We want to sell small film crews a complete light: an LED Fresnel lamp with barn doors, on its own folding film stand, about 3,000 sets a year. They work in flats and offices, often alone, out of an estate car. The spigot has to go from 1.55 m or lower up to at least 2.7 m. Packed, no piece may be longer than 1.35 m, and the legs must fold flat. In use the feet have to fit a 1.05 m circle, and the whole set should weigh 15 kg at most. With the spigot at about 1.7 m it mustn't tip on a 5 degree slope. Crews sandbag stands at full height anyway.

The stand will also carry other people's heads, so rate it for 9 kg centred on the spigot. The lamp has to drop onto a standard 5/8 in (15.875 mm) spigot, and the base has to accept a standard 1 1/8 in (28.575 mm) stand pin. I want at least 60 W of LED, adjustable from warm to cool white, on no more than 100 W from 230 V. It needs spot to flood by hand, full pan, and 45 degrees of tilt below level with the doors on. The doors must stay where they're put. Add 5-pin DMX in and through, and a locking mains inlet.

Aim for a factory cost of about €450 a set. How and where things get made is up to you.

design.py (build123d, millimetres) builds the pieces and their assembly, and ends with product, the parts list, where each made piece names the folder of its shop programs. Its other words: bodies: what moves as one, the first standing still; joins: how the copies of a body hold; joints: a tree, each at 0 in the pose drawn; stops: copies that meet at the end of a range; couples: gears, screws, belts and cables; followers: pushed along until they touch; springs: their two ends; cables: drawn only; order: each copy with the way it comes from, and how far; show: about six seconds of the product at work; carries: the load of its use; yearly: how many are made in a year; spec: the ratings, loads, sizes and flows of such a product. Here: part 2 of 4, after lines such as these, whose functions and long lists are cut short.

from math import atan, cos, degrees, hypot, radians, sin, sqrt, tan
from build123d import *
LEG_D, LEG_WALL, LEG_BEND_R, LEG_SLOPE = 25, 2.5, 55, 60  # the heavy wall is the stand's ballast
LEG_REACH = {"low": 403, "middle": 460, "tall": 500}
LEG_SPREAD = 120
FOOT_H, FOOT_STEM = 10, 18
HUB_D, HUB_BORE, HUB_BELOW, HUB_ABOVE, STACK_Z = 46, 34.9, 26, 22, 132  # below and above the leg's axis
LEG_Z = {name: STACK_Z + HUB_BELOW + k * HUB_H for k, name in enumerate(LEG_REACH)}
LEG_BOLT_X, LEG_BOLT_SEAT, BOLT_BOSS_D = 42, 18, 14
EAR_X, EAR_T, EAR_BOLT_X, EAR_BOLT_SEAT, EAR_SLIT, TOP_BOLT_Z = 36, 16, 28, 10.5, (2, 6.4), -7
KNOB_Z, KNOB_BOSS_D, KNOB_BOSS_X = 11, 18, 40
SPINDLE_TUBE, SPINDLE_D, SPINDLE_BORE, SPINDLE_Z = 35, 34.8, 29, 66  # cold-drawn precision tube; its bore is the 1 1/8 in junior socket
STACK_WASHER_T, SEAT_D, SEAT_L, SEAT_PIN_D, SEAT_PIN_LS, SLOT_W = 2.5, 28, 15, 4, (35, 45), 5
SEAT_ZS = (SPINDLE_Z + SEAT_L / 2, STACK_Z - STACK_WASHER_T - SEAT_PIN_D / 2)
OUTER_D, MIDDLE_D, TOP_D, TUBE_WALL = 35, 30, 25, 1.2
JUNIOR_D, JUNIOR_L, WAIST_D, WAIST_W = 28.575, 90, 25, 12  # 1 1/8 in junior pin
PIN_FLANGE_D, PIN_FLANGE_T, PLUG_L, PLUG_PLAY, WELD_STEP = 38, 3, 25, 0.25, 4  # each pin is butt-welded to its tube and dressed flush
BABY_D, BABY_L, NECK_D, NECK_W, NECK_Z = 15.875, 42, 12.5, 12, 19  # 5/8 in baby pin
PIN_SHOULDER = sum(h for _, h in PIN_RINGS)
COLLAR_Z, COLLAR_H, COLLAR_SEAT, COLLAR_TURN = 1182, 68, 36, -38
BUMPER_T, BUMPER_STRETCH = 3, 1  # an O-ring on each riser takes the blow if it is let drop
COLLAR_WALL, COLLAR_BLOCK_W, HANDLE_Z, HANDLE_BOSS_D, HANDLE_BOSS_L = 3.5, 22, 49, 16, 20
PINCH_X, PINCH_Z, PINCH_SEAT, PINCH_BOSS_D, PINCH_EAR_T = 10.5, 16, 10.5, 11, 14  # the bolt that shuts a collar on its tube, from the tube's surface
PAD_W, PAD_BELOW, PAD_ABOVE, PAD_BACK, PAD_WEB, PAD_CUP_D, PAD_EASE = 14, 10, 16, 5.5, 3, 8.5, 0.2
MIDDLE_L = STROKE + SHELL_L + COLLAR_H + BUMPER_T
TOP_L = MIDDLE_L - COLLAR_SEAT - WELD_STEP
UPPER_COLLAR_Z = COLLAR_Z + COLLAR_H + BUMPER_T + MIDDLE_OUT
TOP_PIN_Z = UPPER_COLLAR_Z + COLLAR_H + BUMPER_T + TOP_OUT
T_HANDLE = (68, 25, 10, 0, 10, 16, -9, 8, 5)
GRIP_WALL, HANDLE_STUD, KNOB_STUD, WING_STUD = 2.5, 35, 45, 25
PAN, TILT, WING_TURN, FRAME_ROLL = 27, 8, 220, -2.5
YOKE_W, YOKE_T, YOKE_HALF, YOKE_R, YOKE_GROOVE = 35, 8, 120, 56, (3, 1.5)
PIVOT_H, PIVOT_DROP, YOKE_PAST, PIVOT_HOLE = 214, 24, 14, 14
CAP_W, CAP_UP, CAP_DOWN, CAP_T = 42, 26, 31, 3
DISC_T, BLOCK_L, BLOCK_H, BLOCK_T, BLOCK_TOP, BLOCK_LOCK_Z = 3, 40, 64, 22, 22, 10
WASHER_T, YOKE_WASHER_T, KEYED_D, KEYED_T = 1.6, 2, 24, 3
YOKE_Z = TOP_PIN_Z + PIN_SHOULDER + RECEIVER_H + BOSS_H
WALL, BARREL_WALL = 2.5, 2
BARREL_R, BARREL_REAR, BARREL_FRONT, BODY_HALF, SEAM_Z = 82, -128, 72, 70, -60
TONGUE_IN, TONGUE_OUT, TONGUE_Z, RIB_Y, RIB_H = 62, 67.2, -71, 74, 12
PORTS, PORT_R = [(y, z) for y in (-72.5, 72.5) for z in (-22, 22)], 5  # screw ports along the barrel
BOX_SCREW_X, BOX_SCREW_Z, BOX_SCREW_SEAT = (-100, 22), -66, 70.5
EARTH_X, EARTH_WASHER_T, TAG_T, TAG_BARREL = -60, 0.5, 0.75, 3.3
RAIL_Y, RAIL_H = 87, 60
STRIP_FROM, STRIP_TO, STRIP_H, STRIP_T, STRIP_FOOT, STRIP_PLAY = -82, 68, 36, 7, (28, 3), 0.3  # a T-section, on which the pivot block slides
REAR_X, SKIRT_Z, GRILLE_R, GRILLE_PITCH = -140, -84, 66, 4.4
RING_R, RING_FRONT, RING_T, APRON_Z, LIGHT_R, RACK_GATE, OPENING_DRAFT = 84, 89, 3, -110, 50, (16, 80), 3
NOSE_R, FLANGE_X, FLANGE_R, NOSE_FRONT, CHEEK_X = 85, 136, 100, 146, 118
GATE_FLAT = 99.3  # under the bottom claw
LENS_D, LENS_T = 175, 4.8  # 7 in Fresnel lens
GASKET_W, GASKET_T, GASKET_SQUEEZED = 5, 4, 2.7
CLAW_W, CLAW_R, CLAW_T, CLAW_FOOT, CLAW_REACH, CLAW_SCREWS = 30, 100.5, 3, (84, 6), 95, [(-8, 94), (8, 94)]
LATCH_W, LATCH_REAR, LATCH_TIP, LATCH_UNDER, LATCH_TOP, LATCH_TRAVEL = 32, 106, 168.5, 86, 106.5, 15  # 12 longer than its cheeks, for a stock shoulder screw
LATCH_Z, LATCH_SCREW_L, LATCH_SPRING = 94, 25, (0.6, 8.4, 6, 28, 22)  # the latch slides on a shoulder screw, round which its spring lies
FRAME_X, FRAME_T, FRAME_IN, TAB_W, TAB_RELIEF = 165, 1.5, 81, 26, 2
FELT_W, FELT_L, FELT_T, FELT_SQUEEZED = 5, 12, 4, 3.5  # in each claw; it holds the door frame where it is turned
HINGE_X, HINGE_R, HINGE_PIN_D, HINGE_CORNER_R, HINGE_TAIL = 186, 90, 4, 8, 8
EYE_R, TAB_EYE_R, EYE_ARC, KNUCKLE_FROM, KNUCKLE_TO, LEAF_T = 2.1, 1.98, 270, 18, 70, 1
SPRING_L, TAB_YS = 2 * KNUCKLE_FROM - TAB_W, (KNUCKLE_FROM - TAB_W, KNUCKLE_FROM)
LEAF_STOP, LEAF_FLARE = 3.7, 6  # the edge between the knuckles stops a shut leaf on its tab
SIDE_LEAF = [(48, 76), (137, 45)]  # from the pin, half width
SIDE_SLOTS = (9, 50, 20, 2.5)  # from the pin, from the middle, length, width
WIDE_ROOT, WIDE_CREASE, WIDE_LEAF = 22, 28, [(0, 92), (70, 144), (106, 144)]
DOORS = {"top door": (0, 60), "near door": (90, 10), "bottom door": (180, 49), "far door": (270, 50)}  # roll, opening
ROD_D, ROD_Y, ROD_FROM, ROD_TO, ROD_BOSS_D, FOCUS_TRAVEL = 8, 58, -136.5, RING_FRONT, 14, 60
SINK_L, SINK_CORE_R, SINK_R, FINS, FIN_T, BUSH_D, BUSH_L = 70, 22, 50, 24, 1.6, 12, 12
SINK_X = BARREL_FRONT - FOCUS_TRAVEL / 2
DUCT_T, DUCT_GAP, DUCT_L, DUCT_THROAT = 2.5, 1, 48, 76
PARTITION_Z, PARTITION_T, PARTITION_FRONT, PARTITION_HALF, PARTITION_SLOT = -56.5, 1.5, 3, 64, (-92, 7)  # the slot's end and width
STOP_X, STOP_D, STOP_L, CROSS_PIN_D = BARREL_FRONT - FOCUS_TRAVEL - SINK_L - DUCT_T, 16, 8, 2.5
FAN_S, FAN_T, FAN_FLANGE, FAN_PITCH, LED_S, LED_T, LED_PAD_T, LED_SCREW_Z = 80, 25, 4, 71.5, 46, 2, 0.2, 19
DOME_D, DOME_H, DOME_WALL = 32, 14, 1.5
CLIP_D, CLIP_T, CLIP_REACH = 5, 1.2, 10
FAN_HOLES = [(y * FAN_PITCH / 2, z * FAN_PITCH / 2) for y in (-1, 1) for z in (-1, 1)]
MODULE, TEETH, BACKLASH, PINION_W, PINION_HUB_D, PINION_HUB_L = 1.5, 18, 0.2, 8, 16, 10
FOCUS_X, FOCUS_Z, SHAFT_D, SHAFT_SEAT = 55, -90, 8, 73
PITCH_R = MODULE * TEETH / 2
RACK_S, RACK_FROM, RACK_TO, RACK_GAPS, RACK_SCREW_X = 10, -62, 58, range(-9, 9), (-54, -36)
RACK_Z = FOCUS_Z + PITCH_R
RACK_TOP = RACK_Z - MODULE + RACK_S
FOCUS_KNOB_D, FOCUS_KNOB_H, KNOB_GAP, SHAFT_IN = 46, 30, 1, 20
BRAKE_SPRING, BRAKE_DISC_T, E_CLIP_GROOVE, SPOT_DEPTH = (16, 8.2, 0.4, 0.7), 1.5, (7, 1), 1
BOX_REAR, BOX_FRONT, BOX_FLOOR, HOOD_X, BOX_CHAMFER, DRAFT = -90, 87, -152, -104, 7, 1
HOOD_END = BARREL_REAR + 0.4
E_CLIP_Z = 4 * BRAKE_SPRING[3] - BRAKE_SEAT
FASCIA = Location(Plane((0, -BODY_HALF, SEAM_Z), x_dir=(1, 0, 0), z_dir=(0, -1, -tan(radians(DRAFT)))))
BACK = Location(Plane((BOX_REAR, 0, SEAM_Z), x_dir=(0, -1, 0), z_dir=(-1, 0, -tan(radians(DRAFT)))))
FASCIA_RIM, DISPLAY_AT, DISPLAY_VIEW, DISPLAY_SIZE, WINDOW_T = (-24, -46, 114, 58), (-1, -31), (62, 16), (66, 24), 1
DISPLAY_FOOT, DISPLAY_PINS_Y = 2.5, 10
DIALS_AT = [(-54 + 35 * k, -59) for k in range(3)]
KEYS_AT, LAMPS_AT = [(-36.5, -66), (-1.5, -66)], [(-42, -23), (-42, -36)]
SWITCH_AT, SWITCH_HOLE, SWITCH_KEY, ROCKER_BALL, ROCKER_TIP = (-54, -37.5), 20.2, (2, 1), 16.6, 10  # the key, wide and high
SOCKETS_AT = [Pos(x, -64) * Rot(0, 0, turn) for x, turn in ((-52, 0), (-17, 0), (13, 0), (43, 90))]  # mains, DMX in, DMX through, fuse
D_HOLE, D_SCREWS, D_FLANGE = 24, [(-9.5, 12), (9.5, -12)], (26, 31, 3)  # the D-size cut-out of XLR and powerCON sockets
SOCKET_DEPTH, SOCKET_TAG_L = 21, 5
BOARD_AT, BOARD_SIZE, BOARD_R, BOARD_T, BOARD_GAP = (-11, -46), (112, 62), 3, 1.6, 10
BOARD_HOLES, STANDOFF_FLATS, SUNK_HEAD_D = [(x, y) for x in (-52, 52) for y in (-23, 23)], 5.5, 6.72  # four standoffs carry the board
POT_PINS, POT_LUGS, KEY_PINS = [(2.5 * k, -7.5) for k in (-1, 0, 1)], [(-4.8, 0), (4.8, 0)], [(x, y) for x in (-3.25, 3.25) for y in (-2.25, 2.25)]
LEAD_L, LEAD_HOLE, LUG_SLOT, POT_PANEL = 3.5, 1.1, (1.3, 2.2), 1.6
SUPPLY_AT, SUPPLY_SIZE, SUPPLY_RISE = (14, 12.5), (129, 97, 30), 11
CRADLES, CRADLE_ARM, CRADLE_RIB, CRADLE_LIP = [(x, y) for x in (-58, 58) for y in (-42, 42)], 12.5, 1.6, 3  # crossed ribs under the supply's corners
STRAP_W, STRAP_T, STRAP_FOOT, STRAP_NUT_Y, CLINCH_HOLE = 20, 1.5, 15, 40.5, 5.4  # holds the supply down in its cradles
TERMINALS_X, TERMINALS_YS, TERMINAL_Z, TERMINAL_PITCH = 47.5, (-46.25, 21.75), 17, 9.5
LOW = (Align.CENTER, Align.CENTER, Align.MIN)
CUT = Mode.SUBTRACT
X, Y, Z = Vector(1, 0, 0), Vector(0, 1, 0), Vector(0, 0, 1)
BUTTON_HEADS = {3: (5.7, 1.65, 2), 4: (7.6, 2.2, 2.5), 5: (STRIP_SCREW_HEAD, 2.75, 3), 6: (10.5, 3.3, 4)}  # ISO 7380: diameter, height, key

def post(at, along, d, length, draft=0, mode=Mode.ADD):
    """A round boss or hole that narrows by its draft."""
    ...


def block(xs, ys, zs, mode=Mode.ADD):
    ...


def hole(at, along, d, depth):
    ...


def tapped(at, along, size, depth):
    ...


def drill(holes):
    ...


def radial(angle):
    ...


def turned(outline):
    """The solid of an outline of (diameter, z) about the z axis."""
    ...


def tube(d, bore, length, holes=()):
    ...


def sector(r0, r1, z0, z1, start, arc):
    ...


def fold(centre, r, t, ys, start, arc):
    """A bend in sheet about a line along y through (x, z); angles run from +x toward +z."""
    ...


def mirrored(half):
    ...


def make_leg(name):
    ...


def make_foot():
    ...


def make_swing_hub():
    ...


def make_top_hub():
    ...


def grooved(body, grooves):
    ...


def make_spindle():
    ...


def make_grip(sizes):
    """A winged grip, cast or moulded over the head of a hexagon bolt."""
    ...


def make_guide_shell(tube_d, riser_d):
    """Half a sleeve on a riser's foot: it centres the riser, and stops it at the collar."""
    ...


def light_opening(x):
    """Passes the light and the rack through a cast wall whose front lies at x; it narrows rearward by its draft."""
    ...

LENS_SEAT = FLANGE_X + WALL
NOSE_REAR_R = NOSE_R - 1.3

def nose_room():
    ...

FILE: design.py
def flange_channel():
    with BuildPart() as channel:
        add(Rot(0, 90, 0) * turned([(LENS_D + 7.5, LENS_SEAT), (2 * FLANGE_R - 6, LENS_SEAT), (2 * FLANGE_R - 5, NOSE_FRONT), (LENS_D + 6.5, NOSE_FRONT)]))
        fillet(channel.edges().filter_by(GeomType.CIRCLE).group_by(Axis.X)[0], 0.8)
    return channel.part


LATCH_TAP = [tapped((FLANGE_X, 0, LATCH_Z), X, 5, NOSE_FRONT - FLANGE_X + 2)]

def lens_barrel_casting():
    with BuildPart() as nose:
        add(Rot(0, 90, 0) * turned([(0, RING_FRONT), (2 * NOSE_REAR_R, RING_FRONT), (2 * NOSE_R, FLANGE_X - 2), (2 * NOSE_R + 4, FLANGE_X),
                                    (2 * FLANGE_R - 0.6, FLANGE_X), (2 * FLANGE_R, NOSE_FRONT), (0, NOSE_FRONT)]))
        add(flange_channel(), mode=CUT)
        with BuildSketch(Plane.YZ.offset(FLANGE_X)):  # cheeks beside the latch
            with Locations(*[(s * (LATCH_W / 2 + 2.6), NOSE_R + 3.5) for s in (-1, 1)]):
                RectangleRounded(4.5, 19, 1.5)
        extrude(amount=CHEEK_X - FLANGE_X, taper=2)
        post((LENS_SEAT, 0, LATCH_Z), X, 10.5, NOSE_FRONT - LENS_SEAT, 3)
        post((NOSE_FRONT, 0, LATCH_Z), -X, 4, NOSE_FRONT - FLANGE_X, 3, CUT)
        for roll, _ in list(DOORS.values())[1:]:
            for y, z in CLAW_SCREWS:
                at = Vector(LENS_SEAT, y, z).rotate(Axis.X, roll)
                post(at, X, 10, NOSE_FRONT - LENS_SEAT, 3)
                post(at + X * (NOSE_FRONT - LENS_SEAT), -X, 5.4, NOSE_FRONT - FLANGE_X, 3, CUT)
        add(nose_room(), mode=CUT)
        split(bisect_by=Plane((NOSE_FRONT, 0, -GATE_FLAT), z_dir=(tan(radians(DRAFT)), 0, 1)))
        add(light_opening(RING_FRONT + RING_T), mode=CUT)
        for y, z in PORTS:
            post((RING_FRONT + RING_T, y, z), -X, 4.9, RING_T, 4, CUT)
    return nose.part


def make_lens_barrel():
    with BuildPart() as nose:
        add(lens_barrel_casting())
        drill(LATCH_TAP)
    return nose.part


def make_lens_gasket():
    """As cut; the lens squeezes it by a third."""
    return tube(LENS_D, LENS_D - 2 * GASKET_W, GASKET_T)


# ---- Barn doors
def claw_section():
    """x along the beam, y outward: a foot over the lens's rim, a slot for a scrim or gel frame, and two ribs for the door frame."""
    with BuildSketch() as section:
        corner = (Align.MIN, Align.MIN)
        with Locations((FLANGE_X, CLAW_R)):
            Rectangle(FRAME_X + FRAME_T + CLAW_T - FLANGE_X, CLAW_T, align=corner)
        with Locations((NOSE_FRONT, CLAW_FOOT[0])):
            Rectangle(CLAW_FOOT[1], CLAW_R - CLAW_FOOT[0], align=corner)
        with Locations((FRAME_X - FELT_SQUEEZED - CLAW_T, CLAW_REACH), (FRAME_X + FRAME_T, CLAW_REACH)):
            Rectangle(CLAW_T, CLAW_R - CLAW_REACH, align=corner)
        fillet(section.vertices(), 0.4)
    return section.sketch


CLAW_HOLES = [tapped((NOSE_FRONT, y, z), X, 4, CLAW_FOOT[1] + 1.5) for y, z in CLAW_SCREWS]


def make_claw():
    with BuildPart() as claw:
        extrude(Plane.XZ * claw_section(), CLAW_W / 2, both=True)
        drill([hole(h["at"], X, h["tap"], CLAW_FOOT[1]) for h in CLAW_HOLES])
    return claw.part


def latch_section():
    """A tongue over both slots, with a lead-in of 50 degrees and grooves for the thumb."""
    with BuildSketch() as section:
        Polygon((LATCH_REAR, LATCH_UNDER), (FLANGE_X - 3, LATCH_UNDER), (FLANGE_X, LATCH_UNDER + 3), (FLANGE_X, CLAW_R), (LATCH_TIP, CLAW_R), (LATCH_TIP, CLAW_R + 0.8),
                (LATCH_TIP - (LATCH_TOP - CLAW_R - 0.8) / tan(radians(50)), LATCH_TOP), (CHEEK_X, LATCH_TOP), (LATCH_REAR, CLAW_R + 1), align=None)
        fillet(section.vertices(), 0.4)
        with Locations(*[(CHEEK_X + 4 * k, LATCH_TOP + 0.4) for k in range(1, 5)]):
            Circle(1.4, mode=CUT)
    return section.sketch


LATCH_HEAD_X = FLANGE_X - LATCH_SCREW_L
# For the screw's head, which ends the travel, for the spring, and for the shoulder
LATCH_HOLES = [hole((LATCH_REAR, 0, LATCH_Z), X, d, x - LATCH_REAR) for d, x in ((10.3, LATCH_HEAD_X + LATCH_TRAVEL), (8.8, LATCH_HEAD_X + LATCH_SPRING[4]), (6.2, FLANGE_X + 1))]


def make_latch():
    with BuildPart() as latch:
        extrude(Plane.XZ * latch_section(), LATCH_W / 2, both=True)
        drill(LATCH_HOLES)
        for h in LATCH_HOLES[:2]:  # the drills' points
            post((LATCH_REAR + h["depth"], 0, LATCH_Z), X, h["d"], 1, 59, CUT)
    return latch.part


def make_felt_pad():
    with BuildPart() as pad:
        with BuildSketch():
            RectangleRounded(FELT_W, FELT_L, 1)
        extrude(amount=FELT_T)
    return pad.part


TAB_ROOT = HINGE_R - TAB_EYE_R + FRAME_T  # where a tab's bend starts
EYE_Z = HINGE_X - FRAME_X


def frame_ring():
    with BuildSketch() as ring:
        Circle(FLANGE_R)
        Circle(FRAME_IN, mode=CUT)
        with PolarLocations(TAB_ROOT - 10, 4):
            with Locations((0, sum(TAB_YS) / 2)):
                Rectangle(20, TAB_W + 2 * TAB_RELIEF, mode=CUT)
    return ring.sketch


def make_door_frame():
    with BuildPart() as tab:
        add(fold((TAB_ROOT, 2 * FRAME_T), FRAME_T, FRAME_T, TAB_YS, 180, 90))
        block((TAB_ROOT - 2 * FRAME_T, TAB_ROOT - FRAME_T), TAB_YS, (2 * FRAME_T, EYE_Z))
        add(fold((HINGE_R, EYE_Z), TAB_EYE_R, FRAME_T, TAB_YS, 180 - EYE_ARC, EYE_ARC))
    with BuildPart() as frame:
        extrude(frame_ring(), FRAME_T)
        with PolarLocations(0, 4):
            add(tab.part)
    return frame.part


def leaf_root(edge):
    """A leaf's outline from its knuckles out along the edge's points."""
    with BuildSketch() as root:
        Polygon(*mirrored([(LEAF_STOP, KNUCKLE_FROM), (0, KNUCKLE_FROM), (0, KNUCKLE_TO), (LEAF_FLARE, KNUCKLE_TO), *edge]), align=None)
    return root.sketch


def hinged(outline):
    with BuildPart() as leaf:
        extrude(Pos(0, 0, -EYE_R) * outline, LEAF_T, -Z)
        for ys in ((KNUCKLE_FROM, KNUCKLE_TO), (-KNUCKLE_TO, -KNUCKLE_FROM)):
            add(fold((0, 0), EYE_R, LEAF_T, ys, 270 - EYE_ARC, EYE_ARC))
    return leaf.part


def side_leaf_outline():
    x, y, length, width = SIDE_SLOTS
    with BuildSketch() as outline:
        add(leaf_root(SIDE_LEAF))
        fillet(outline.vertices().group_by(Axis.X)[-1], 2)
        with Locations((x, -y), (x, y)):
            SlotOverall(length, width, rotation=90, mode=CUT)
    return outline.sketch


def make_side_leaf():
    return hinged(side_leaf_outline())


def blade_outline():
    with BuildSketch() as outline:
        Polygon(*mirrored(WIDE_LEAF), align=None)
        fillet(outline.vertices().group_by(Axis.X)[-1], 2)
    return outline.sketch


def make_wide_leaf():
    half, centre = WIDE_LEAF[0][1], (WIDE_ROOT, -EYE_R - 2 * LEAF_T)
    with BuildPart() as leaf:
        add(hinged(leaf_root([(WIDE_ROOT, half)])))
        add(fold(centre, LEAF_T, LEAF_T, (-half, half), 90 - WIDE_CREASE, WIDE_CREASE))
        blade = Plane(Pos(centre[0], 0, centre[1]) * Rot(0, WIDE_CREASE, 0)).offset(LEAF_T)
        extrude(blade * blade_outline(), LEAF_T, blade.z_dir)
    return leaf.part


def make_hinge_pin():
    with BuildPart() as pin:
        with BuildLine(Plane.YZ):
            FilletPolyline((-KNUCKLE_TO, 0), (HINGE_R, 0), (HINGE_R, -HINGE_CORNER_R - HINGE_TAIL), radius=HINGE_CORNER_R)
        with BuildSketch(Plane.XZ.offset(KNUCKLE_TO)):
            Circle(HINGE_PIN_D / 2)
        sweep()
    return pin.part


# ---- Light engine and focus
def sink_section():
    with BuildSketch() as section:
        Circle(SINK_CORE_R)
        with PolarLocations(SINK_R / 2, FINS):
            SlotOverall(SINK_R, FIN_T)
        Rectangle(2 * ROD_Y, 4.5)
        with Locations((-ROD_Y, 0), (ROD_Y, 0)):
            Circle(BUSH_D / 2 + 3)
        with Locations(*FAN_HOLES):
            Circle(4.5)
        with Locations((0, RACK_TOP)):
            RectangleRounded(RACK_S, 10.5, 1, align=(Align.CENTER, Align.MIN))
            Rectangle(4, -RACK_TOP, align=(Align.CENTER, Align.MIN))
        with Locations((-ROD_Y, 0)):
            Circle(BUSH_D / 2 - 0.4, mode=CUT)
        with Locations((ROD_Y + 4.5, 0)):  # a fork on the second rod
            SlotOverall(20, ROD_D + 0.3, mode=CUT)
        fillet(section.vertices().filter_by(lambda v: abs(hypot(v.X, v.Y) - SINK_CORE_R) < 0.01), 1)
    return section.sketch


SINK_HOLES = ([hole((0, -ROD_Y, 0), -X, BUSH_D - 0.2, SINK_L + 1) | {"ream": BUSH_D}]
              + [tapped((-SINK_L, y, z), X, 4, 9) for y, z in FAN_HOLES] + [tapped((0, *FAN_HOLES[0]), -X, 4, 9)]
              + [tapped((0, 0, s * LED_SCREW_Z), -X, 3, 8) for s in (-1, 1)]
              + [tapped((x, 0, RACK_TOP), Z, 4, 7.5) for x in RACK_SCREW_X])


def make_heat_sink():
    with BuildPart() as sink:
        extrude(Plane.YZ * sink_section(), SINK_L, -X)
        drill(SINK_HOLES)
    return sink.part


def make_fan_duct():
    """A plate that fills the barrel, between the fan and the heat sink, and a shroud round the fins."""
    with BuildPart() as duct:
        with BuildSketch(Plane.YZ) as plate:
            Circle(BARREL_R - BARREL_WALL - DUCT_GAP)
            with Locations((0, PARTITION_Z + PARTITION_T + DUCT_GAP)):
                Rectangle(2 * BARREL_R, BARREL_R, align=(Align.CENTER, Align.MAX), mode=CUT)
            with Locations(*PORTS):
                Circle(PORT_R + DUCT_GAP, mode=CUT)
            with Locations((-RIB_Y - 9, 0), (RIB_Y + 9, 0)):
                Rectangle(18 + 2 * DUCT_GAP, RIB_H + 2 * DUCT_GAP, mode=CUT)
            fillet(plate.vertices().filter_by(lambda v: abs(v.X) > 1 and abs(v.Y) > 1), 1.5)
            for places, d in (([(0, 0)], DUCT_THROAT), ([(-ROD_Y, 0), (ROD_Y, 0)], ROD_D + 2), (FAN_HOLES, 4.5)):
                with Locations(*places):
                    Circle(d / 2, mode=CUT)
        extrude(amount=-DUCT_T)
        with BuildSketch(Plane.YZ):
            Circle(SINK_R + 0.6 + DUCT_T)
            Circle(SINK_R + 0.6, mode=CUT)
            with PolarLocations(SINK_R, 4, 45):  # gaps for the sink's screw ports, arms and foot
                Rectangle(20, 11, mode=CUT)
            Rectangle(2 * ROD_Y, 16, mode=CUT)
            Rectangle(6, ROD_Y, align=(Align.CENTER, Align.MAX), mode=CUT)
        extrude(amount=DUCT_L, taper=0.6)
    return duct.part


def partition_corners():
    """The ears at its rear lie between the barrel's end and the rear cap; the slot passes the sink's foot and the fan's lead."""
    rear, ear, (end, slot) = REAR_X + WALL + 0.4, PARTITION_HALF + 2, PARTITION_SLOT
    return mirrored([(rear, ear), (BARREL_REAR - 0.4, ear), (BARREL_REAR - 0.4, PARTITION_HALF), (PARTITION_FRONT, PARTITION_HALF), (PARTITION_FRONT, slot / 2), (end, slot / 2)])


def make_partition():
    with BuildPart() as partition:
        with BuildSketch() as outline:
            Polygon(*partition_corners(), align=None)
            fillet(outline.vertices(), 0.8)
        extrude(amount=PARTITION_T)
    return partition.part


def make_guide_rod():
    with BuildPart() as rod:
        post((ROD_FROM, 0, 0), X, ROD_D, ROD_TO - ROD_FROM)
    return rod.part


RACK_HOLES = [hole((x, 0, RACK_TOP), -Z, 4.5, RACK_S + 1) for x in RACK_SCREW_X]
RACK_PITCH = radians(180) * MODULE
RACK_GAP_X = [FOCUS_X - SINK_X + k * RACK_PITCH for k in RACK_GAPS]


def make_rack():
    half = lambda depth: RACK_PITCH / 4 + BACKLASH / 2 - depth * tan(radians(20))
    with BuildPart() as rack:
        block((RACK_FROM, RACK_TO), (-RACK_S / 2, RACK_S / 2), (RACK_TOP - RACK_S, RACK_TOP))
        with BuildSketch(Plane.XZ):
            with Locations(*[(x, RACK_Z) for x in RACK_GAP_X]):
                Polygon((-half(-MODULE), -MODULE), (half(-MODULE), -MODULE), (half(1.25 * MODULE), 1.25 * MODULE), (-half(1.25 * MODULE), 1.25 * MODULE), align=None)
        extrude(amount=RACK_S, both=True, mode=CUT)
        drill(RACK_HOLES)
    return rack.part


PINION_BORE = SHAFT_D + 0.03
PINION_PIN_Z = PINION_W / 2 + PINION_HUB_L / 2

PINION_HOLES = [hole((PINION_HUB_D / 2, 0, PINION_PIN_Z), -X, CROSS_PIN_D, PINION_HUB_D + 1)]


def make_pinion():
    base, root, tip = PITCH_R * cos(radians(20)), PITCH_R - 1.25 * MODULE, PITCH_R + MODULE
    involute = lambda r: degrees(sqrt((r / base) ** 2 - 1) - atan(sqrt((r / base) ** 2 - 1)))
    half = lambda r: 90 / TEETH - degrees(BACKLASH / 2 / PITCH_R) + involute(PITCH_R) - involute(r)
    flank = lambda s: [radial(s * half(r)) * r for r in (base + 0.001 + (tip - base) * (k / 4) ** 2 for k in range(5))]
    with BuildSketch() as tooth:
        with BuildLine():
            Spline(flank(-1))
            Line(flank(-1)[-1], flank(1)[-1])
            Spline(flank(1))
            Polyline(flank(1)[0], radial(half(base)) * (root - 1), radial(-half(base)) * (root - 1), flank(-1)[0])
        make_face()
    with BuildPart() as pinion:
        with BuildSketch():
            Circle(root)
            with PolarLocations(0, TEETH):
                add(tooth.sketch)
        extrude(amount=PINION_W / 2, both=True)
        post((0, 0, PINION_W / 2), Z, PINION_HUB_D, PINION_HUB_L)
        post((0, 0, -PINION_W), Z, PINION_BORE, 4 * PINION_W, mode=CUT)
        drill(PINION_HOLES)
    return pinion.part


SHAFT_FROM, SHAFT_TO = -SHAFT_SEAT - BRAKE_DISC_T - STOP_L - 0.5, SHAFT_SEAT + KNOB_GAP + SHAFT_IN
SHAFT_HOLES = [hole((SHAFT_D / 2, 0, PINION_PIN_Z), -X, CROSS_PIN_D, SHAFT_D + 1),
               hole((-SHAFT_D / 2, 0, SHAFT_FROM + 0.5 + STOP_L / 2), X, 3, SPOT_DEPTH + 0.5) | {"countersink": 3 + 2 * SPOT_DEPTH}]  # a seat for the collar's screw
SHAFT_GROOVE = (E_CLIP_GROOVE[0], E_CLIP_Z - 0.1, E_CLIP_GROOVE[1])


def make_focus_shaft():
    """The knob's end is knurled."""
    with BuildPart() as shaft:
        post((0, 0, SHAFT_FROM), Z, SHAFT_D, SHAFT_TO - SHAFT_FROM)
        chamfer(shaft.edges().filter_by(GeomType.CIRCLE), 0.5)
        drill(SHAFT_HOLES)
    return grooved(shaft.part, [SHAFT_GROOVE])


def focus_knob_room():
    with BuildPart() as room:
        post((0, 0, 0), Z, FOCUS_KNOB_D - 2 * WALL - 1.5, FOCUS_KNOB_H - WALL, 5)
        fillet(room.edges().sort_by(Axis.Z)[-1], 1.2)
    return room.part


KNOB_HOLES = [hole((0, 0, 0), Z, SHAFT_D - 0.1, SHAFT_IN + 0.5)]


def focus_knob_moulding():
    with BuildPart() as knob:
        add(turned([(0, 0.5), (FOCUS_KNOB_D, 0.5), (FOCUS_KNOB_D - 0.1, 3), (FOCUS_KNOB_D - 5, FOCUS_KNOB_H), (0, FOCUS_KNOB_H)]))
        fillet(knob.edges().sort_by(Axis.Z)[-1], 3)
        for k in range(12):  # finger flutes
            way = radial(30 * k)
            post(way * (FOCUS_KNOB_D / 2 + 1.7) + Z * 7, Z - way * tan(radians(6)), 6, FOCUS_KNOB_H, mode=CUT)
        add(focus_knob_room(), mode=CUT)
        post((0, 0, FOCUS_KNOB_H - WALL), -Z, 13, FOCUS_KNOB_H - WALL, 1)
        post((0, 0, 0), Z, SHAFT_D - 0.4, FOCUS_KNOB_H - WALL, 0.6, CUT)
    return knob.part


def make_focus_knob():
    with BuildPart() as knob:
        add(focus_knob_moulding())
        drill(KNOB_HOLES)
    return knob.part


# ---- Electronics box
def box_shell(inset):
    with BuildPart() as shell:
        for rear, floor in ((BOX_REAR + inset, BOX_FLOOR + inset), (BARREL_REAR - 12, SKIRT_Z - 1 + inset)):
            front = BOX_FRONT - inset if rear > HOOD_X else BOX_REAR + 12
            with BuildPart() as tub:
                with BuildSketch(Plane.XY.offset(SEAM_Z)):
                    with Locations(((rear + front) / 2, 0)):
                        Rectangle(front - rear, 2 * (BODY_HALF - inset))
                extrude(amount=floor - SEAM_Z, taper=DRAFT)
                if rear < HOOD_X:
                    split(bisect_by=Plane((front, 0, floor), z_dir=(tan(radians(DRAFT)), 0, 1)))
                fillet(tub.faces().sort_by(Axis.Z)[0].edges().sort_by(Axis.Y)[::3], BOX_CHAMFER - inset)
        split(bisect_by=Plane.YZ.offset(HOOD_END))
    return shell.part


def box_room():
    with BuildPart() as room:
        add(box_shell(WALL))
        with BuildSketch(Plane.XZ):  # notch for the front ring's apron
            Polygon((BARREL_FRONT - 0.2, APRON_Z - 0.2), (BOX_FRONT + 5, APRON_Z - 0.2), (BOX_FRONT + 5, SEAM_Z), (BARREL_FRONT - 1.1, SEAM_Z), align=None)
        extrude(amount=BODY_HALF + 1, both=True)
    return room.part


def supply_cradles():
    with BuildPart() as cradles:
        with BuildSketch(Plane.XY.offset(BOX_FLOOR + WALL)):
            with Locations(SUPPLY_AT), Locations(*CRADLES):
                Rectangle(2 * CRADLE_ARM, CRADLE_RIB)
                Rectangle(CRADLE_RIB, 2 * CRADLE_ARM)
        extrude(amount=SUPPLY_RISE - WALL + CRADLE_LIP, taper=1)
        with BuildSketch(Plane.XY.offset(BOX_FLOOR + SUPPLY_RISE)):
            with Locations(SUPPLY_AT):
                Rectangle(SUPPLY_SIZE[0] + 0.6, SUPPLY_SIZE[1] + 0.6)
        extrude(amount=CRADLE_LIP, taper=-3, mode=CUT)
    return cradles.part


def make_electronics_box():
    with BuildPart() as box:
        add(box_shell(0))
        for s in (-1, 1):  # cheeks that guard the sockets
            with BuildSketch(Plane((0, s * BODY_HALF, SEAM_Z), x_dir=X, z_dir=(0, -1, s * tan(radians(DRAFT))))):
                Polygon((HOOD_X, SKIRT_Z - SEAM_Z + 8), (BOX_REAR - 4, BOX_FLOOR - SEAM_Z + BOX_CHAMFER), (BOX_REAR + 3, BOX_FLOOR - SEAM_Z + BOX_CHAMFER),
                        (BOX_REAR + 3, SKIRT_Z - SEAM_Z + 8), align=None)
            extrude(amount=s * WALL)
        for s in (-1, 1):
            post((FOCUS_X, s * (BODY_HALF - 2), FOCUS_Z), s * Y, 17, SHAFT_SEAT - BODY_HALF + 2, 5)
            for x in BOX_SCREW_X:
                post((x, s * (BODY_HALF - 1), BOX_SCREW_Z), s * Y, 10, BOX_SCREW_SEAT - BODY_HALF + 1, 5)
        with BuildSketch(Plane(FASCIA)):  # rim of the control panel
            with Locations(FASCIA_RIM[:2]):
                RectangleRounded(*FASCIA_RIM[2:], 5)
                RectangleRounded(FASCIA_RIM[2] - 4, FASCIA_RIM[3] - 4, 3, mode=CUT)
        extrude(amount=1.2)
        for x in (44, 54):
            post((x, 52, BOX_FLOOR), -Z, 4.5, 6, 8)
        add(box_room(), mode=CUT)
        add(supply_cradles())
        for s in (-1, 1):
            post((FOCUS_X, s * SHAFT_SEAT, FOCUS_Z), -s * Y, SHAFT_D + 0.35, 8, 0.5, CUT)
            for x in BOX_SCREW_X:
                post((x, s * BOX_SCREW_SEAT, BOX_SCREW_Z), -s * Y, 4.6, 5, 1, CUT)
        with BuildSketch(Plane(FASCIA)):
            with Locations(DISPLAY_AT):
                RectangleRounded(*DISPLAY_VIEW, 1)
            for places, d in ((DIALS_AT, 7.3), (KEYS_AT, 4.5), (LAMPS_AT, 3.5)):
                with Locations(*places):
                    Circle(d / 2)
        extrude(amount=-WALL - 0.5, mode=CUT)
        drill([hole(place.position, -Plane(FASCIA).z_dir, 3.3, WALL + 0.5) | {"countersink": SUNK_HEAD_D} for place in (FASCIA * Pos(*BOARD_AT) * Pos(*at) for at in BOARD_HOLES)])
        with BuildSketch(Plane(FASCIA)):  # a dish for the fingertip round each key
            with Locations(*KEYS_AT):
                Circle(4)
        extrude(amount=-0.8, taper=30, mode=CUT)
        with BuildSketch(Plane(BACK)):
            with Locations(SWITCH_AT):
                Circle(SWITCH_HOLE / 2)
                with Locations((0, -SWITCH_HOLE / 2)):
                    Rectangle(SWITCH_KEY[0] + 0.4, 2 * SWITCH_KEY[1] + 0.2)
            with Locations(*SOCKETS_AT):
                Circle(D_HOLE / 2 + 0.1)
                with Locations(*D_SCREWS):
                    Circle(1.7)
        extrude(amount=-WALL - 0.5, taper=2 * DRAFT, mode=CUT)
        with BuildSketch(Plane.XY.offset(BOX_FLOOR)):  # air inlet
            with Locations((SUPPLY_AT[0], -4)):
                with GridLocations(6, 32, 15, 3):
                    SlotOverall(27, 3, rotation=90)
            with Locations((SUPPLY_AT[0], -36)):  # whole under the strap's foot
                Rectangle(STRAP_W + 10, 30, mode=CUT)
        extrude(amount=WALL, mode=CUT)
        drill([hole((SUPPLY_AT[0], SUPPLY_AT[1] + s * STRAP_NUT_Y, BOX_FLOOR), Z, 4.5, WALL) for s in (-1, 1)])
    return box.part


STRAP_HALF, STRAP_DROP = SUPPLY_SIZE[1] / 2, SUPPLY_SIZE[2] + SUPPLY_RISE - WALL


def make_supply_strap():
    """x runs across the supply, whose top lies on z = 0."""
    ys, low = (-STRAP_W / 2, STRAP_W / 2), 2 * STRAP_T - STRAP_DROP
    with BuildPart() as strap:
        block((0, STRAP_HALF), ys, (0, STRAP_T))
        add(fold((STRAP_HALF, -STRAP_T), STRAP_T, STRAP_T, ys, 0, 90))
        block((STRAP_HALF + STRAP_T, STRAP_HALF + 2 * STRAP_T), ys, (low, -STRAP_T))
        add(fold((STRAP_HALF, low), STRAP_T, STRAP_T, ys, 270, 90))
        block((STRAP_HALF - STRAP_FOOT, STRAP_HALF), ys, (-STRAP_DROP, STRAP_T - STRAP_DROP))
        post((STRAP_NUT_Y, 0, -STRAP_DROP), Z, CLINCH_HOLE, STRAP_T, mode=CUT)
        mirror(about=Plane.YZ)
    return strap.part


def make_display_window():
    with BuildPart() as window:
        with BuildSketch():
            RectangleRounded(*DISPLAY_SIZE, 1)
        extrude(amount=WINDOW_T)
    return window.part


def behind(x, y):
    """A place on the control panel, as it lies on the board."""
    return BOARD_AT[0] - x, y - BOARD_AT[1]


def make_control_board():
    with BuildPart() as board:
        with BuildSketch():
            RectangleRounded(*BOARD_SIZE, BOARD_R)
            with Locations(*BOARD_HOLES):
                Circle(1.6, mode=CUT)
            for places, pins in ((DIALS_AT, POT_PINS), (KEYS_AT, KEY_PINS)):
                with Locations(*[behind(*at) for at in places]), Locations(*pins):
                    Circle(LEAD_HOLE / 2, mode=CUT)
            with Locations(*[behind(*at) for at in DIALS_AT]), Locations(*POT_LUGS):
                SlotOverall(*LUG_SLOT[::-1], rotation=90, mode=CUT)
        extrude(amount=BOARD_T)
    return board.part


# ---- Bought parts
def hexagon(flats, z, height, mode=Mode.ADD):
    add(Solid.extrude(Face(Wire.make_polygon([radial(60 * k) * flats / sqrt(3) + Z * z for k in range(6)])), Z * height), mode=mode)


def button_head(d):
    head, high, _ = BUTTON_HEADS[d]
    return [(head, 0), (head, 0.15 * high), (0.88 * head, 0.45 * high), (0.68 * head, 0.8 * high), (0.48 * head, high), (0, high)]


def make_screw(d, length, button=False):
    """ISO 4762 cap screw or ISO 7380 button head screw."""
    head, key = {3: (5.5, 2.5), 4: (7, 3), 10: (16, 8)}.get(d, (0, 0))
    with BuildPart() as screw:
        if button:
            _, high, key = BUTTON_HEADS[d]
            add(turned([(0, 0), *button_head(d)]))
        else:
            high = d
            Cylinder(head / 2, high, align=LOW)
            chamfer(screw.edges().sort_by(Axis.Z)[-1], 0.09 * d)
        hexagon(key, 0.45 * high, high, CUT)
        post((0, 0, 0), -Z, d, length)
    return screw.part


def make_sunk_screw():
    with BuildPart() as screw:
        add(turned([(0, -6), (3, -6), (3, (3 - SUNK_HEAD_D) / 2), (SUNK_HEAD_D, 0), (0, 0)]))
        hexagon(2, -1.1, 2, CUT)
    return screw.part


def make_hex_bolt(d, length):
    flats, high = {6: (10, 4), 8: (13, 5.3)}[d]
    with BuildPart() as bolt:
        post((0, 0, 0), -Z, d, length)
        chamfer(bolt.edges().sort_by(Axis.Z)[0], 0.6)
        hexagon(flats, 0, high)
    return bolt.part


def make_nut(d, flats, high, insert=0):
    with BuildPart() as nut:
        hexagon(flats, 0, high)
        if insert:
            post((0, 0, high), Z, flats - 0.6, insert, 20)
        Cylinder(d / 2, 4 * high, mode=CUT)
    return nut.part


def make_standoff():
    with BuildPart() as standoff:
        Cylinder(0.59 * STANDOFF_FLATS, BOARD_GAP, align=LOW)
        chamfer(standoff.edges().filter_by(GeomType.CIRCLE), 0.08 * STANDOFF_FLATS)
        with BuildSketch():
            RegularPolygon(STANDOFF_FLATS / 2, 6, major_radius=False, rotation=30)
        extrude(amount=BOARD_GAP, mode=Mode.INTERSECT)
        Cylinder(1.5, BOARD_GAP, align=LOW, mode=CUT)
    return standoff.part


def make_shoulder_screw():
    with BuildPart() as screw:
        add(turned([(0, -9.5), (5, -9.5), (5, -2.4), (3.9, -2.4), (3.9, 0), (6, 0), (6, LATCH_SCREW_L), (10, LATCH_SCREW_L), (10, LATCH_SCREW_L + 4.5), (0, LATCH_SCREW_L + 4.5)]))
        hexagon(3, LATCH_SCREW_L + 2, 3, CUT)
    return screw.part


def make_e_clip():
    with BuildPart() as clip:
        add(tube(14, E_CLIP_GROOVE[0], 0.9))
        block((-8, 0), (-2.9, 2.9), (0, 1), CUT)
    return clip.part


def make_disc_spring(sizes):
    """As pressed in its stack."""
    d, bore, t, high = sizes
    return turned([(d, 0), (d, t), (bore, high), (bore, high - t)])


def make_o_ring(bore):
    with BuildPart() as ring:
        Torus((bore + BUMPER_T) / 2, BUMPER_T / 2)
    return ring.part


def make_clinch_nut():
    return turned([(4, -0.9), (CLINCH_HOLE, -0.9), (CLINCH_HOLE, 0), (7.9, 0), (7.9, 2), (4, 2)])


def make_set_collar():
    return tube(STOP_D, ROD_D + 0.04, STOP_L, [hole((0, 0, STOP_L / 2), -X, 4, STOP_D)])


def make_spring_pin(d, length):
    with BuildPart() as pin:
        add(Pos(0, 0, -length) * tube(d, 0.6 * d, length))
        block((-0.15, 0.15), (-d, 0), (-length, 0), CUT)
    return pin.part


def make_set_screw(d, length):
    with BuildPart() as screw:
        add(turned([(0, -length), (d - 1, -length), (d, 0.5 - length), (d, 0), (0, 0)]))
        hexagon(d / 2, -0.38 * length, length, CUT)
    return screw.part


def make_lever():
    with BuildPart() as lever:
        for x, z, w, h in [(0, 21.5, 13.5, 11), (23, 26.5, 12, 9), (51, 38, 14, 9.5), (78, 42.5, 15, 9)]:
            with BuildSketch(Plane.YZ.offset(x)):
                with Locations((0, z)):
                    Ellipse(w / 2, h / 2)
        loft()
        fillet(lever.edges().group_by(Axis.X)[-1], 2)
        add(turned([(0, 0), (16, 0), (16, 8), (22, 8), (19.5, 29.5), (16.5, 31), (10, 31), (10, 29), (0, 29)]))
        post((0, 0, 0), Z, 10, 17, mode=CUT)
    return lever.part


def make_lens():
    zones = [point for d in range(160, 30, -16) for point in ((d, LENS_T - 2), (d - 16, LENS_T - 2 + d / 40))]
    return turned([(0, 0), (LENS_D, 0), (LENS_D, LENS_T), (160, LENS_T), *zones, (0, LENS_T - 0.9)])


def make_led_base(thickness):
    with BuildPart() as base:
        Box(LED_S, LED_S, thickness, align=LOW)
        drill([hole((s * LED_SCREW_Z, 0, 0), Z, 3.4, thickness) for s in (-1, 1)])
    return base.part


def make_led():
    with BuildPart() as led:
        add(make_led_base(LED_T))
        Cylinder(14, LED_T + 1, align=LOW)
    return led.part


def make_mixing_dome():
    """Frosted: it blends the two whites into one even source for the lens."""
    with BuildPart() as dome:
        add(make_led_base(DOME_WALL))
        for wall, mode in ((0, Mode.ADD), (DOME_WALL, CUT)):
            with BuildPart(mode=mode) as cup:
                Cylinder(DOME_D / 2 - wall, DOME_H - wall, align=LOW)
                fillet(cup.edges().sort_by(Axis.Z)[-1], 10 - wall)
    return dome.part


def make_fan_frame():
    with BuildPart() as frame:
        with BuildSketch(Plane.XY, Plane.XY.offset(FAN_T - FAN_FLANGE)):
            RectangleRounded(FAN_S, FAN_S, 3.6)
            with Locations(*FAN_HOLES):
                Circle(2.15, mode=CUT)
        extrude(amount=FAN_FLANGE)
        Cylinder(FAN_S / 2 - 0.2, FAN_T, align=LOW)
        Cylinder(38.2, FAN_T, align=LOW, mode=CUT)
        with BuildSketch():
            Circle(17.5)
            Rectangle(FAN_S, 4.2)
            Rectangle(4.2, FAN_S)
        extrude(amount=3)
        Cylinder(4, 15, align=LOW)
    return frame.part


def make_fan_rotor():
    with BuildPart() as rotor:
        post((0, 0, 4), Z, 35, 20)
        with PolarLocations(26, 7):
            with Locations(Pos(0, 0, 14) * Rot(45, 0, 0)):
                Box(20, 20, 1.2)
        Cylinder(4.05, 15, align=LOW, mode=CUT)
    return rotor.part


def make_cable_clip():
    with BuildPart() as clip:
        with BuildSketch(Plane.XZ):
            Rectangle(CLIP_REACH + 5, 2 * CLIP_T, align=(Align.MIN, Align.MIN))
            with Locations((0, CLIP_D / 2 + CLIP_T)):
                Circle(CLIP_D / 2 + CLIP_T)
                Circle(CLIP_D / 2, mode=CUT)
        extrude(amount=5, both=True)
        post((CLIP_REACH, 0, 0), Z, 4.4, 2 * CLIP_T, mode=CUT)
    return clip.part


def make_supply():
    length, width, height = SUPPLY_SIZE
    with BuildPart() as supply:
        Box(*SUPPLY_SIZE, align=LOW)
        block((TERMINALS_X, length), (-width, width), (1.5, height), CUT)
        block((TERMINALS_X, length / 2 - 2), TERMINALS_YS, (0, TERMINAL_Z))
    return supply.part


def make_terminal_cover():
    with BuildPart() as cover:
        block((TERMINALS_X, SUPPLY_SIZE[0] / 2), TERMINALS_YS, (22.5, 29.5))
        block((TERMINALS_X, SUPPLY_SIZE[0] / 2 - 1.2), TERMINALS_YS, (22.5, 28.3), CUT)
    return cover.part


XLR_PINS = [radial(180 + 45 * k) * 3.6 for k in range(5)]
MAINS_TAGS, FUSE_TAGS = [radial(90 + 120 * k) * 6 for k in range(3)], [X * -4, X * 4]


def socket_body(d, tags):
    """A D-size panel part: its flange lies behind the wall, its nose is flush with z = 0."""
    with BuildPart() as body:
        with BuildSketch(Plane.XY.offset(-WALL)):
            RectangleRounded(*D_FLANGE[:2], 3.5)
            with Locations(*D_SCREWS):
                Circle(1.5, mode=CUT)
        extrude(amount=-D_FLANGE[2])
        post((0, 0, 0), -Z, D_HOLE - 0.4, WALL)
        post((0, 0, 0), -Z, d, SOCKET_DEPTH)
        for place in tags:
            post(place - Z * SOCKET_DEPTH, -Z, 1.8, SOCKET_TAG_L)
    return body.part


def make_xlr_male():
    """IEC 61076-2-103, five pins."""
    with BuildPart() as socket:
        add(socket_body(22, XLR_PINS))
        post((0, 0, 0), -Z, 16, 17, mode=CUT)
        block((-2, 2), (0, 9.5), (-8, -3), CUT)  # for the plug's latch
        for place in XLR_PINS:
            post(place - Z * 17, Z, 1.6, 10)
    return socket.part


def make_xlr_female():
    with BuildPart() as socket:
        add(socket_body(22, XLR_PINS))
        add(Pos(0, 0, -15) * tube(19.3, 15.7, 15), mode=CUT)
        drill([hole(place, -Z, 1.7, 12) for place in XLR_PINS])
        block((-3, 3), (10, 11), (0, 4))  # the latch's tab
    return socket.part


def make_mains_inlet():
    """The powerCON plug's keys go down the two slots, and a turn locks it."""
    with BuildPart() as inlet:
        add(socket_body(23, MAINS_TAGS))
        add(Pos(0, 0, -18) * tube(19, 10, 18), mode=CUT)
        for s, wide in ((1, 4), (-1, 2.5)):
            block((-wide / 2, wide / 2), (s * 9, s * 10.6), (-9, 0), CUT)
            add(sector(9, 10.6, -9, -5, 90 * s - 45, 45), mode=CUT)
    return inlet.part


def make_fuse_holder():
    with BuildPart() as holder:
        add(socket_body(15, FUSE_TAGS))
        post((0, 0, 0), Z, 14, 2, 10)
        block((-4, 4), (-0.8, 0.8), (0.5, 2), CUT)
    return holder.part


def make_switch_body():
    with BuildPart() as body:
        add(turned([(0, -14), (19.7, -14), (19.7, 0), (23, 0), (23, 1), (21.5, 2), (0, 2)]))
        Sphere(ROCKER_BALL / 2 + 0.2, mode=CUT)
        with BuildSketch(Plane.XZ):  # wings that snap behind the wall
            for s in (-1, 1):
                Polygon(*[(s * 9.5, -9), (s * 10.6, -WALL - 0.05), (s * 9.5, -WALL - 0.05)][::s], align=None)
        extrude(amount=2, both=True)
        block((-SWITCH_KEY[0] / 2, SWITCH_KEY[0] / 2), (-9, -9.85 - SWITCH_KEY[1]), (-8, 0))
        for y in (-3.5, 3.5):
            block((-2.4, 2.4), (y - 0.4, y + 0.4), (-22, -14))
    return body.part


def make_switch_rocker():
    with BuildPart() as rocker:
        with Locations(Rot(ROCKER_TIP, 0, 0)):
            Sphere(ROCKER_BALL / 2)
            with Locations((0, 0, -ROCKER_BALL * 3 / 4)):
                Box(ROCKER_BALL, ROCKER_BALL, ROCKER_BALL, mode=CUT)
            for side, align in ((1, Align.MIN), (-1, Align.MAX)):
                with Locations(Pos(0, 0, 1.8) * Rot(side * ROCKER_TIP, 0, 0)):
                    Box(25, 25, 16, align=(Align.CENTER, align, Align.MIN), mode=CUT)
    return rocker.part


def make_pot_body():
    with BuildPart() as body:
        block((-4.75, 4.75), (-5.6, 5), (0, BOARD_GAP))
        block((-4.25, 4.25), (-7.8, 0), (4.2, 5.8))
        for places, size, top in ((POT_PINS, (0.9, 0.5), 5), (POT_LUGS, (0.8, 1.8), BOARD_GAP)):
            with Locations(*[(x, y, -LEAD_L) for x, y in places]):
                Box(*size, top + LEAD_L, align=LOW)
        Cylinder(3.5, BOARD_GAP + 5, align=LOW)
        post((0, 0, BOARD_GAP - 2), Z, 6.1, 8, mode=CUT)
    return body.part

def make_pot_shaft():
    with BuildPart() as shaft:
        post((0, 0, BOARD_GAP - 2), Z, 6, 17)
        block((-3, 3), (1.5, 3), (BOARD_GAP + 8, BOARD_GAP + 15), CUT)
    return shaft.part


def make_pot_nut():
    with BuildPart() as nut:
        hexagon(10, BOARD_GAP + POT_PANEL, 2)
        post((0, 0, BOARD_GAP), Z, 7.06, 5, mode=CUT)
    return nut.part


def make_dial():
    with BuildPart() as dial:
        post((0, 0, 0), Z, 20, 16, 4)
        fillet(dial.edges().sort_by(Axis.Z)[-1], 1.5)
        with PolarLocations(10.2, 20):
            with Locations(Pos(0, 0, 3) * Rot(0, -4, 0)):
                Cylinder(0.9, 15, align=LOW, mode=CUT)
        Cylinder(8, 2.5, align=LOW, mode=CUT)
        add(Pos(0, 0, -BOARD_GAP - WALL - 0.5) * make_pot_shaft(), mode=CUT)
    return dial.part


def make_display():
    """Stands on its pin header and a ledge, clear of the plugs' pins."""
    with BuildPart() as display:
        with Locations((0, 0, DISPLAY_FOOT)):
            Box(*DISPLAY_SIZE, BOARD_GAP - WINDOW_T - 0.4 - DISPLAY_FOOT, align=LOW)
        for y, length in ((DISPLAY_PINS_Y, 10), (-DISPLAY_PINS_Y, DISPLAY_SIZE[0])):
            with Locations((0, y)):
                Box(length, DISPLAY_FOOT, DISPLAY_FOOT, align=LOW)
    return display.part


def make_key():
    with BuildPart() as key:
        Box(6, 6, 3.5, align=LOW)
        with Locations(*[(x, y, -LEAD_L) for x, y in KEY_PINS]):
            Box(0.6, 0.7, LEAD_L + 1.3, align=LOW)
        post((0, 0, 2.2), Z, 3.7, 2, mode=CUT)
    return key.part


def make_key_button():
    return turned([(0, 2.7), (3.5, 2.7), (3.5, 13), (0, 13)])


def make_status_lamp():
    return turned([(0, 0), (4, 0), (4, 8.5), (3, 8.5), (3, 12), (1.5, 13), (0, 13)])


def make_ring_terminal():
    with BuildPart() as terminal:
        add(tube(8, 4.3, TAG_T))
        block((3, 6.8), (-1.4, 1.4), (0, TAG_T))
        add(Pos(6.2, 0, TAG_BARREL / 2) * OUT * tube(TAG_BARREL, TAG_BARREL - 2 * TAG_T, 4.8))
    return terminal.part


def make_terminal_sleeve():
    with BuildPart() as sleeve:
        post((7, 0, TAG_BARREL / 2), X, 4.3, 10)
        post((7, 0, TAG_BARREL / 2), X, TAG_BARREL + 0.06, 10, mode=CUT)
    return sleeve.part


# ---- Places
OUT = Rot(0, 90, 0)  # z along +x
NEAR, FAR = Rot(90, 0, 0), Rot(-90, 0, 0)  # z along -y, +y
HUB = {name: Pos(0, 0, LEG_Z[name]) * Rot(0, 0, k * LEG_SPREAD) for k, name in enumerate(reversed(LEG_REACH))}
SWINGING = [HUB["middle"], HUB["low"]]
FOOT_AT = [HUB[name] * Pos(LEG_REACH[name], 0, -LEG_Z[name]) * Rot(0, LEG_SLOPE - 90, 0) * Pos(0, 0, FOOT_H) for name in HUB]
BOLTS = [hub * Pos(LEG_BOLT_X, 0, 0) for hub in HUB.values()]
EAR_BOLTS = [HUB["tall"] * Pos(-EAR_BOLT_X, 0, TOP_BOLT_Z) * Rot(0, 0, 180)] + [hub * Pos(-EAR_BOLT_X, 0, 0) for hub in SWINGING]
SEATS = [Pos(0, 0, z) * Rot(0, 0, 90) for z in SEAT_ZS]
KNOB = HUB["tall"] * Pos(-WAIST_D / 2 - KNOB_STUD, 0, KNOB_Z) * Rot(0, -90, 0)
COLUMN = Rot(0, 0, COLLAR_TURN)
COLLARS = [Pos(0, 0, z) * COLUMN for z in (COLLAR_Z, UPPER_COLLAR_Z)]
PINCHES = [c * Pos(d / 2 + PINCH_X, 0, PINCH_Z) for c, d in zip(COLLARS, (OUTER_D, MIDDLE_D))]
RISERS = [Pos(0, 0, z) * COLUMN for z in (UPPER_COLLAR_Z + COLLAR_SEAT - MIDDLE_L, TOP_PIN_Z - WELD_STEP - TOP_L)]
HANDLES = [c * Pos(d / 2 + PAD_WEB + HANDLE_STUD, 0, HANDLE_Z) * OUT * Rot(0, 0, 40) for c, d in zip(COLLARS, (MIDDLE_D, TOP_D))]
RECEIVER = Pos(0, 0, TOP_PIN_Z + PIN_SHOULDER) * Rot(0, 0, WING_TURN)
WING = RECEIVER * Pos(NECK_D / 2 + WING_STUD, 0, NECK_Z) * OUT * Rot(0, 0, 45)
YOKE = Pos(0, 0, YOKE_Z) * Rot(0, 0, PAN)
PIVOT = YOKE * Pos(0, 0, PIVOT_H)
ARMS = [PIVOT * Rot(0, 0, turn) * NEAR for turn in (0, 180)]
LAMP = PIVOT * Rot(0, TILT, 0) * Pos(0, 0, PIVOT_DROP)
SIDES = [LAMP * Rot(0, 0, turn) * NEAR for turn in (0, 180)]
STRIPS = [LAMP * turn * Pos(0, 0, RAIL_Y) for turn in (NEAR, FAR)]
BLOCK_LOCKS = [side * Pos(0, BLOCK_LOCK_Z, RAIL_Y + STRIP_T + 12) for side in SIDES]
TRUNNIONS = [arm * Pos(0, 0, RAIL_Y + BLOCK_T) for arm in ARMS]
PIVOT_ENDS = [arm * Pos(0, 0, YOKE_HALF + CAP_T + KEYED_T + YOKE_WASHER_T) for arm in ARMS]
LEVER = PIVOT_ENDS[0] * Rot(0, 0, -66)
FLIPS = [Rot(180, 0, 0), Location()]  # a pair of disc springs, rim to rim
LATCH = LAMP * Pos(FLANGE_X, 0, LATCH_Z) * Rot(0, -90, 0)
ROLLS = [LAMP * Rot(roll, 0, 0) for roll, _ in DOORS.values()]
HINGES = [roll * Rot(FRAME_ROLL, 0, 0) * Pos(HINGE_X, 0, HINGE_R) for roll in ROLLS]
SPRINGS = [hinge * FAR * Pos(0, 0, KNUCKLE_FROM - SPRING_L) for hinge in HINGES]
LEAVES = [hinge * Rot(0, -opening, 0) for hinge, (_, opening) in zip(HINGES, DOORS.values())]
SINK = LAMP * Pos(SINK_X, 0, 0)
FAN = SINK * Pos(-SINK_L - DUCT_T - FAN_T, 0, 0) * OUT * Rot(0, 0, 90)
CLIP = SINK * Pos(0, CLIP_REACH - FAN_PITCH / 2, -FAN_PITCH / 2) * OUT * Rot(0, 0, -90)
FOCUS = LAMP * Pos(FOCUS_X, 0, FOCUS_Z) * NEAR * Rot(0, 0, 90)
SET_COLLARS = [LAMP * Pos(STOP_X - STOP_L, -ROD_Y, 0) * OUT, FOCUS * Pos(0, 0, SHAFT_FROM + 0.5)]
SET_SCREWS = [place * Pos(sunk - STOP_D / 2, 0, STOP_L / 2) * Rot(0, -90, 0) for place, sunk in zip(SET_COLLARS, (0, SPOT_DEPTH))]
CONTROLS = LAMP * FASCIA * Pos(0, 0, -WALL - BOARD_GAP)
BOARD = CONTROLS * Pos(*BOARD_AT) * Rot(0, 180, 0)
POTS = [CONTROLS * Pos(*at) for at in DIALS_AT]
STANDOFFS = [CONTROLS * Pos(*BOARD_AT) * Pos(*at) for at in BOARD_HOLES]
SWITCH = LAMP * BACK * Pos(*SWITCH_AT)
INLET, DMX_IN, DMX_THROUGH, FUSE = [LAMP * BACK * place for place in SOCKETS_AT]
SUPPLY = LAMP * Pos(*SUPPLY_AT, BOX_FLOOR + SUPPLY_RISE) * Rot(0, 0, 180)
STRAP_FEET = [SUPPLY * Pos(0, s * STRAP_NUT_Y, WALL - SUPPLY_RISE) for s in (-1, 1)]
EARTH = LAMP * Pos(EARTH_X, TONGUE_IN, BOX_SCREW_Z) * NEAR

if __name__ == "__main__":
    foot, swing_hub, lock_nut, hub_bolt = make_foot(), make_swing_hub(), make_nut(6, 10, 5.2, 1.8), make_screw(6, 45, True)
    middle_shell, top_shell = make_guide_shell(OUTER_D, MIDDLE_D), make_guide_shell(MIDDLE_D, TOP_D)
    t_handle, side_leaf, wide_leaf, dial = make_grip(T_HANDLE), make_side_leaf(), make_wide_leaf(), make_dial()
    screw_m4x30, screw_m4x16, screw_m4x8, screw_m3x6 = make_screw(4, 30), make_screw(4, 16), make_screw(4, 8, True), make_screw(3, 6, True)
    washer_m10 = tube(20, 10.5, YOKE_WASHER_T)
    assembly = Compound(children=[
        Pos(0, 0, SPINDLE_Z) * make_spindle(),  # Spindle-1
        HUB["tall"] * make_top_hub(),  # Top hub-1
        *[hub * swing_hub for hub in SWINGING],  # Swing hub
        HUB["tall"] * make_leg("tall"),  # Tall leg-1
        HUB["middle"] * make_leg("middle"),  # Middle leg-1
        HUB["low"] * make_leg("low"),  # Low leg-1
        *[place * foot for place in FOOT_AT],  # Foot
        *[place * NEAR * Pos(0, 0, LEG_BOLT_SEAT) * hub_bolt for place in BOLTS],  # Hub bolt
        *[place * FAR * Pos(0, 0, EAR_BOLT_SEAT) * make_screw(6, 30, True) for place in EAR_BOLTS],  # Pinch bolt
        *[place * FAR * Pos(0, 0, LEG_BOLT_SEAT) * lock_nut for place in BOLTS],  # Lock nut
        *[place * NEAR * Pos(0, 0, EAR_BOLT_SEAT) * lock_nut for place in EAR_BOLTS],  # Lock nut
        Pos(0, 0, STACK_Z - STACK_WASHER_T) * tube(45, 35.1, STACK_WASHER_T),  # Stack washer-1
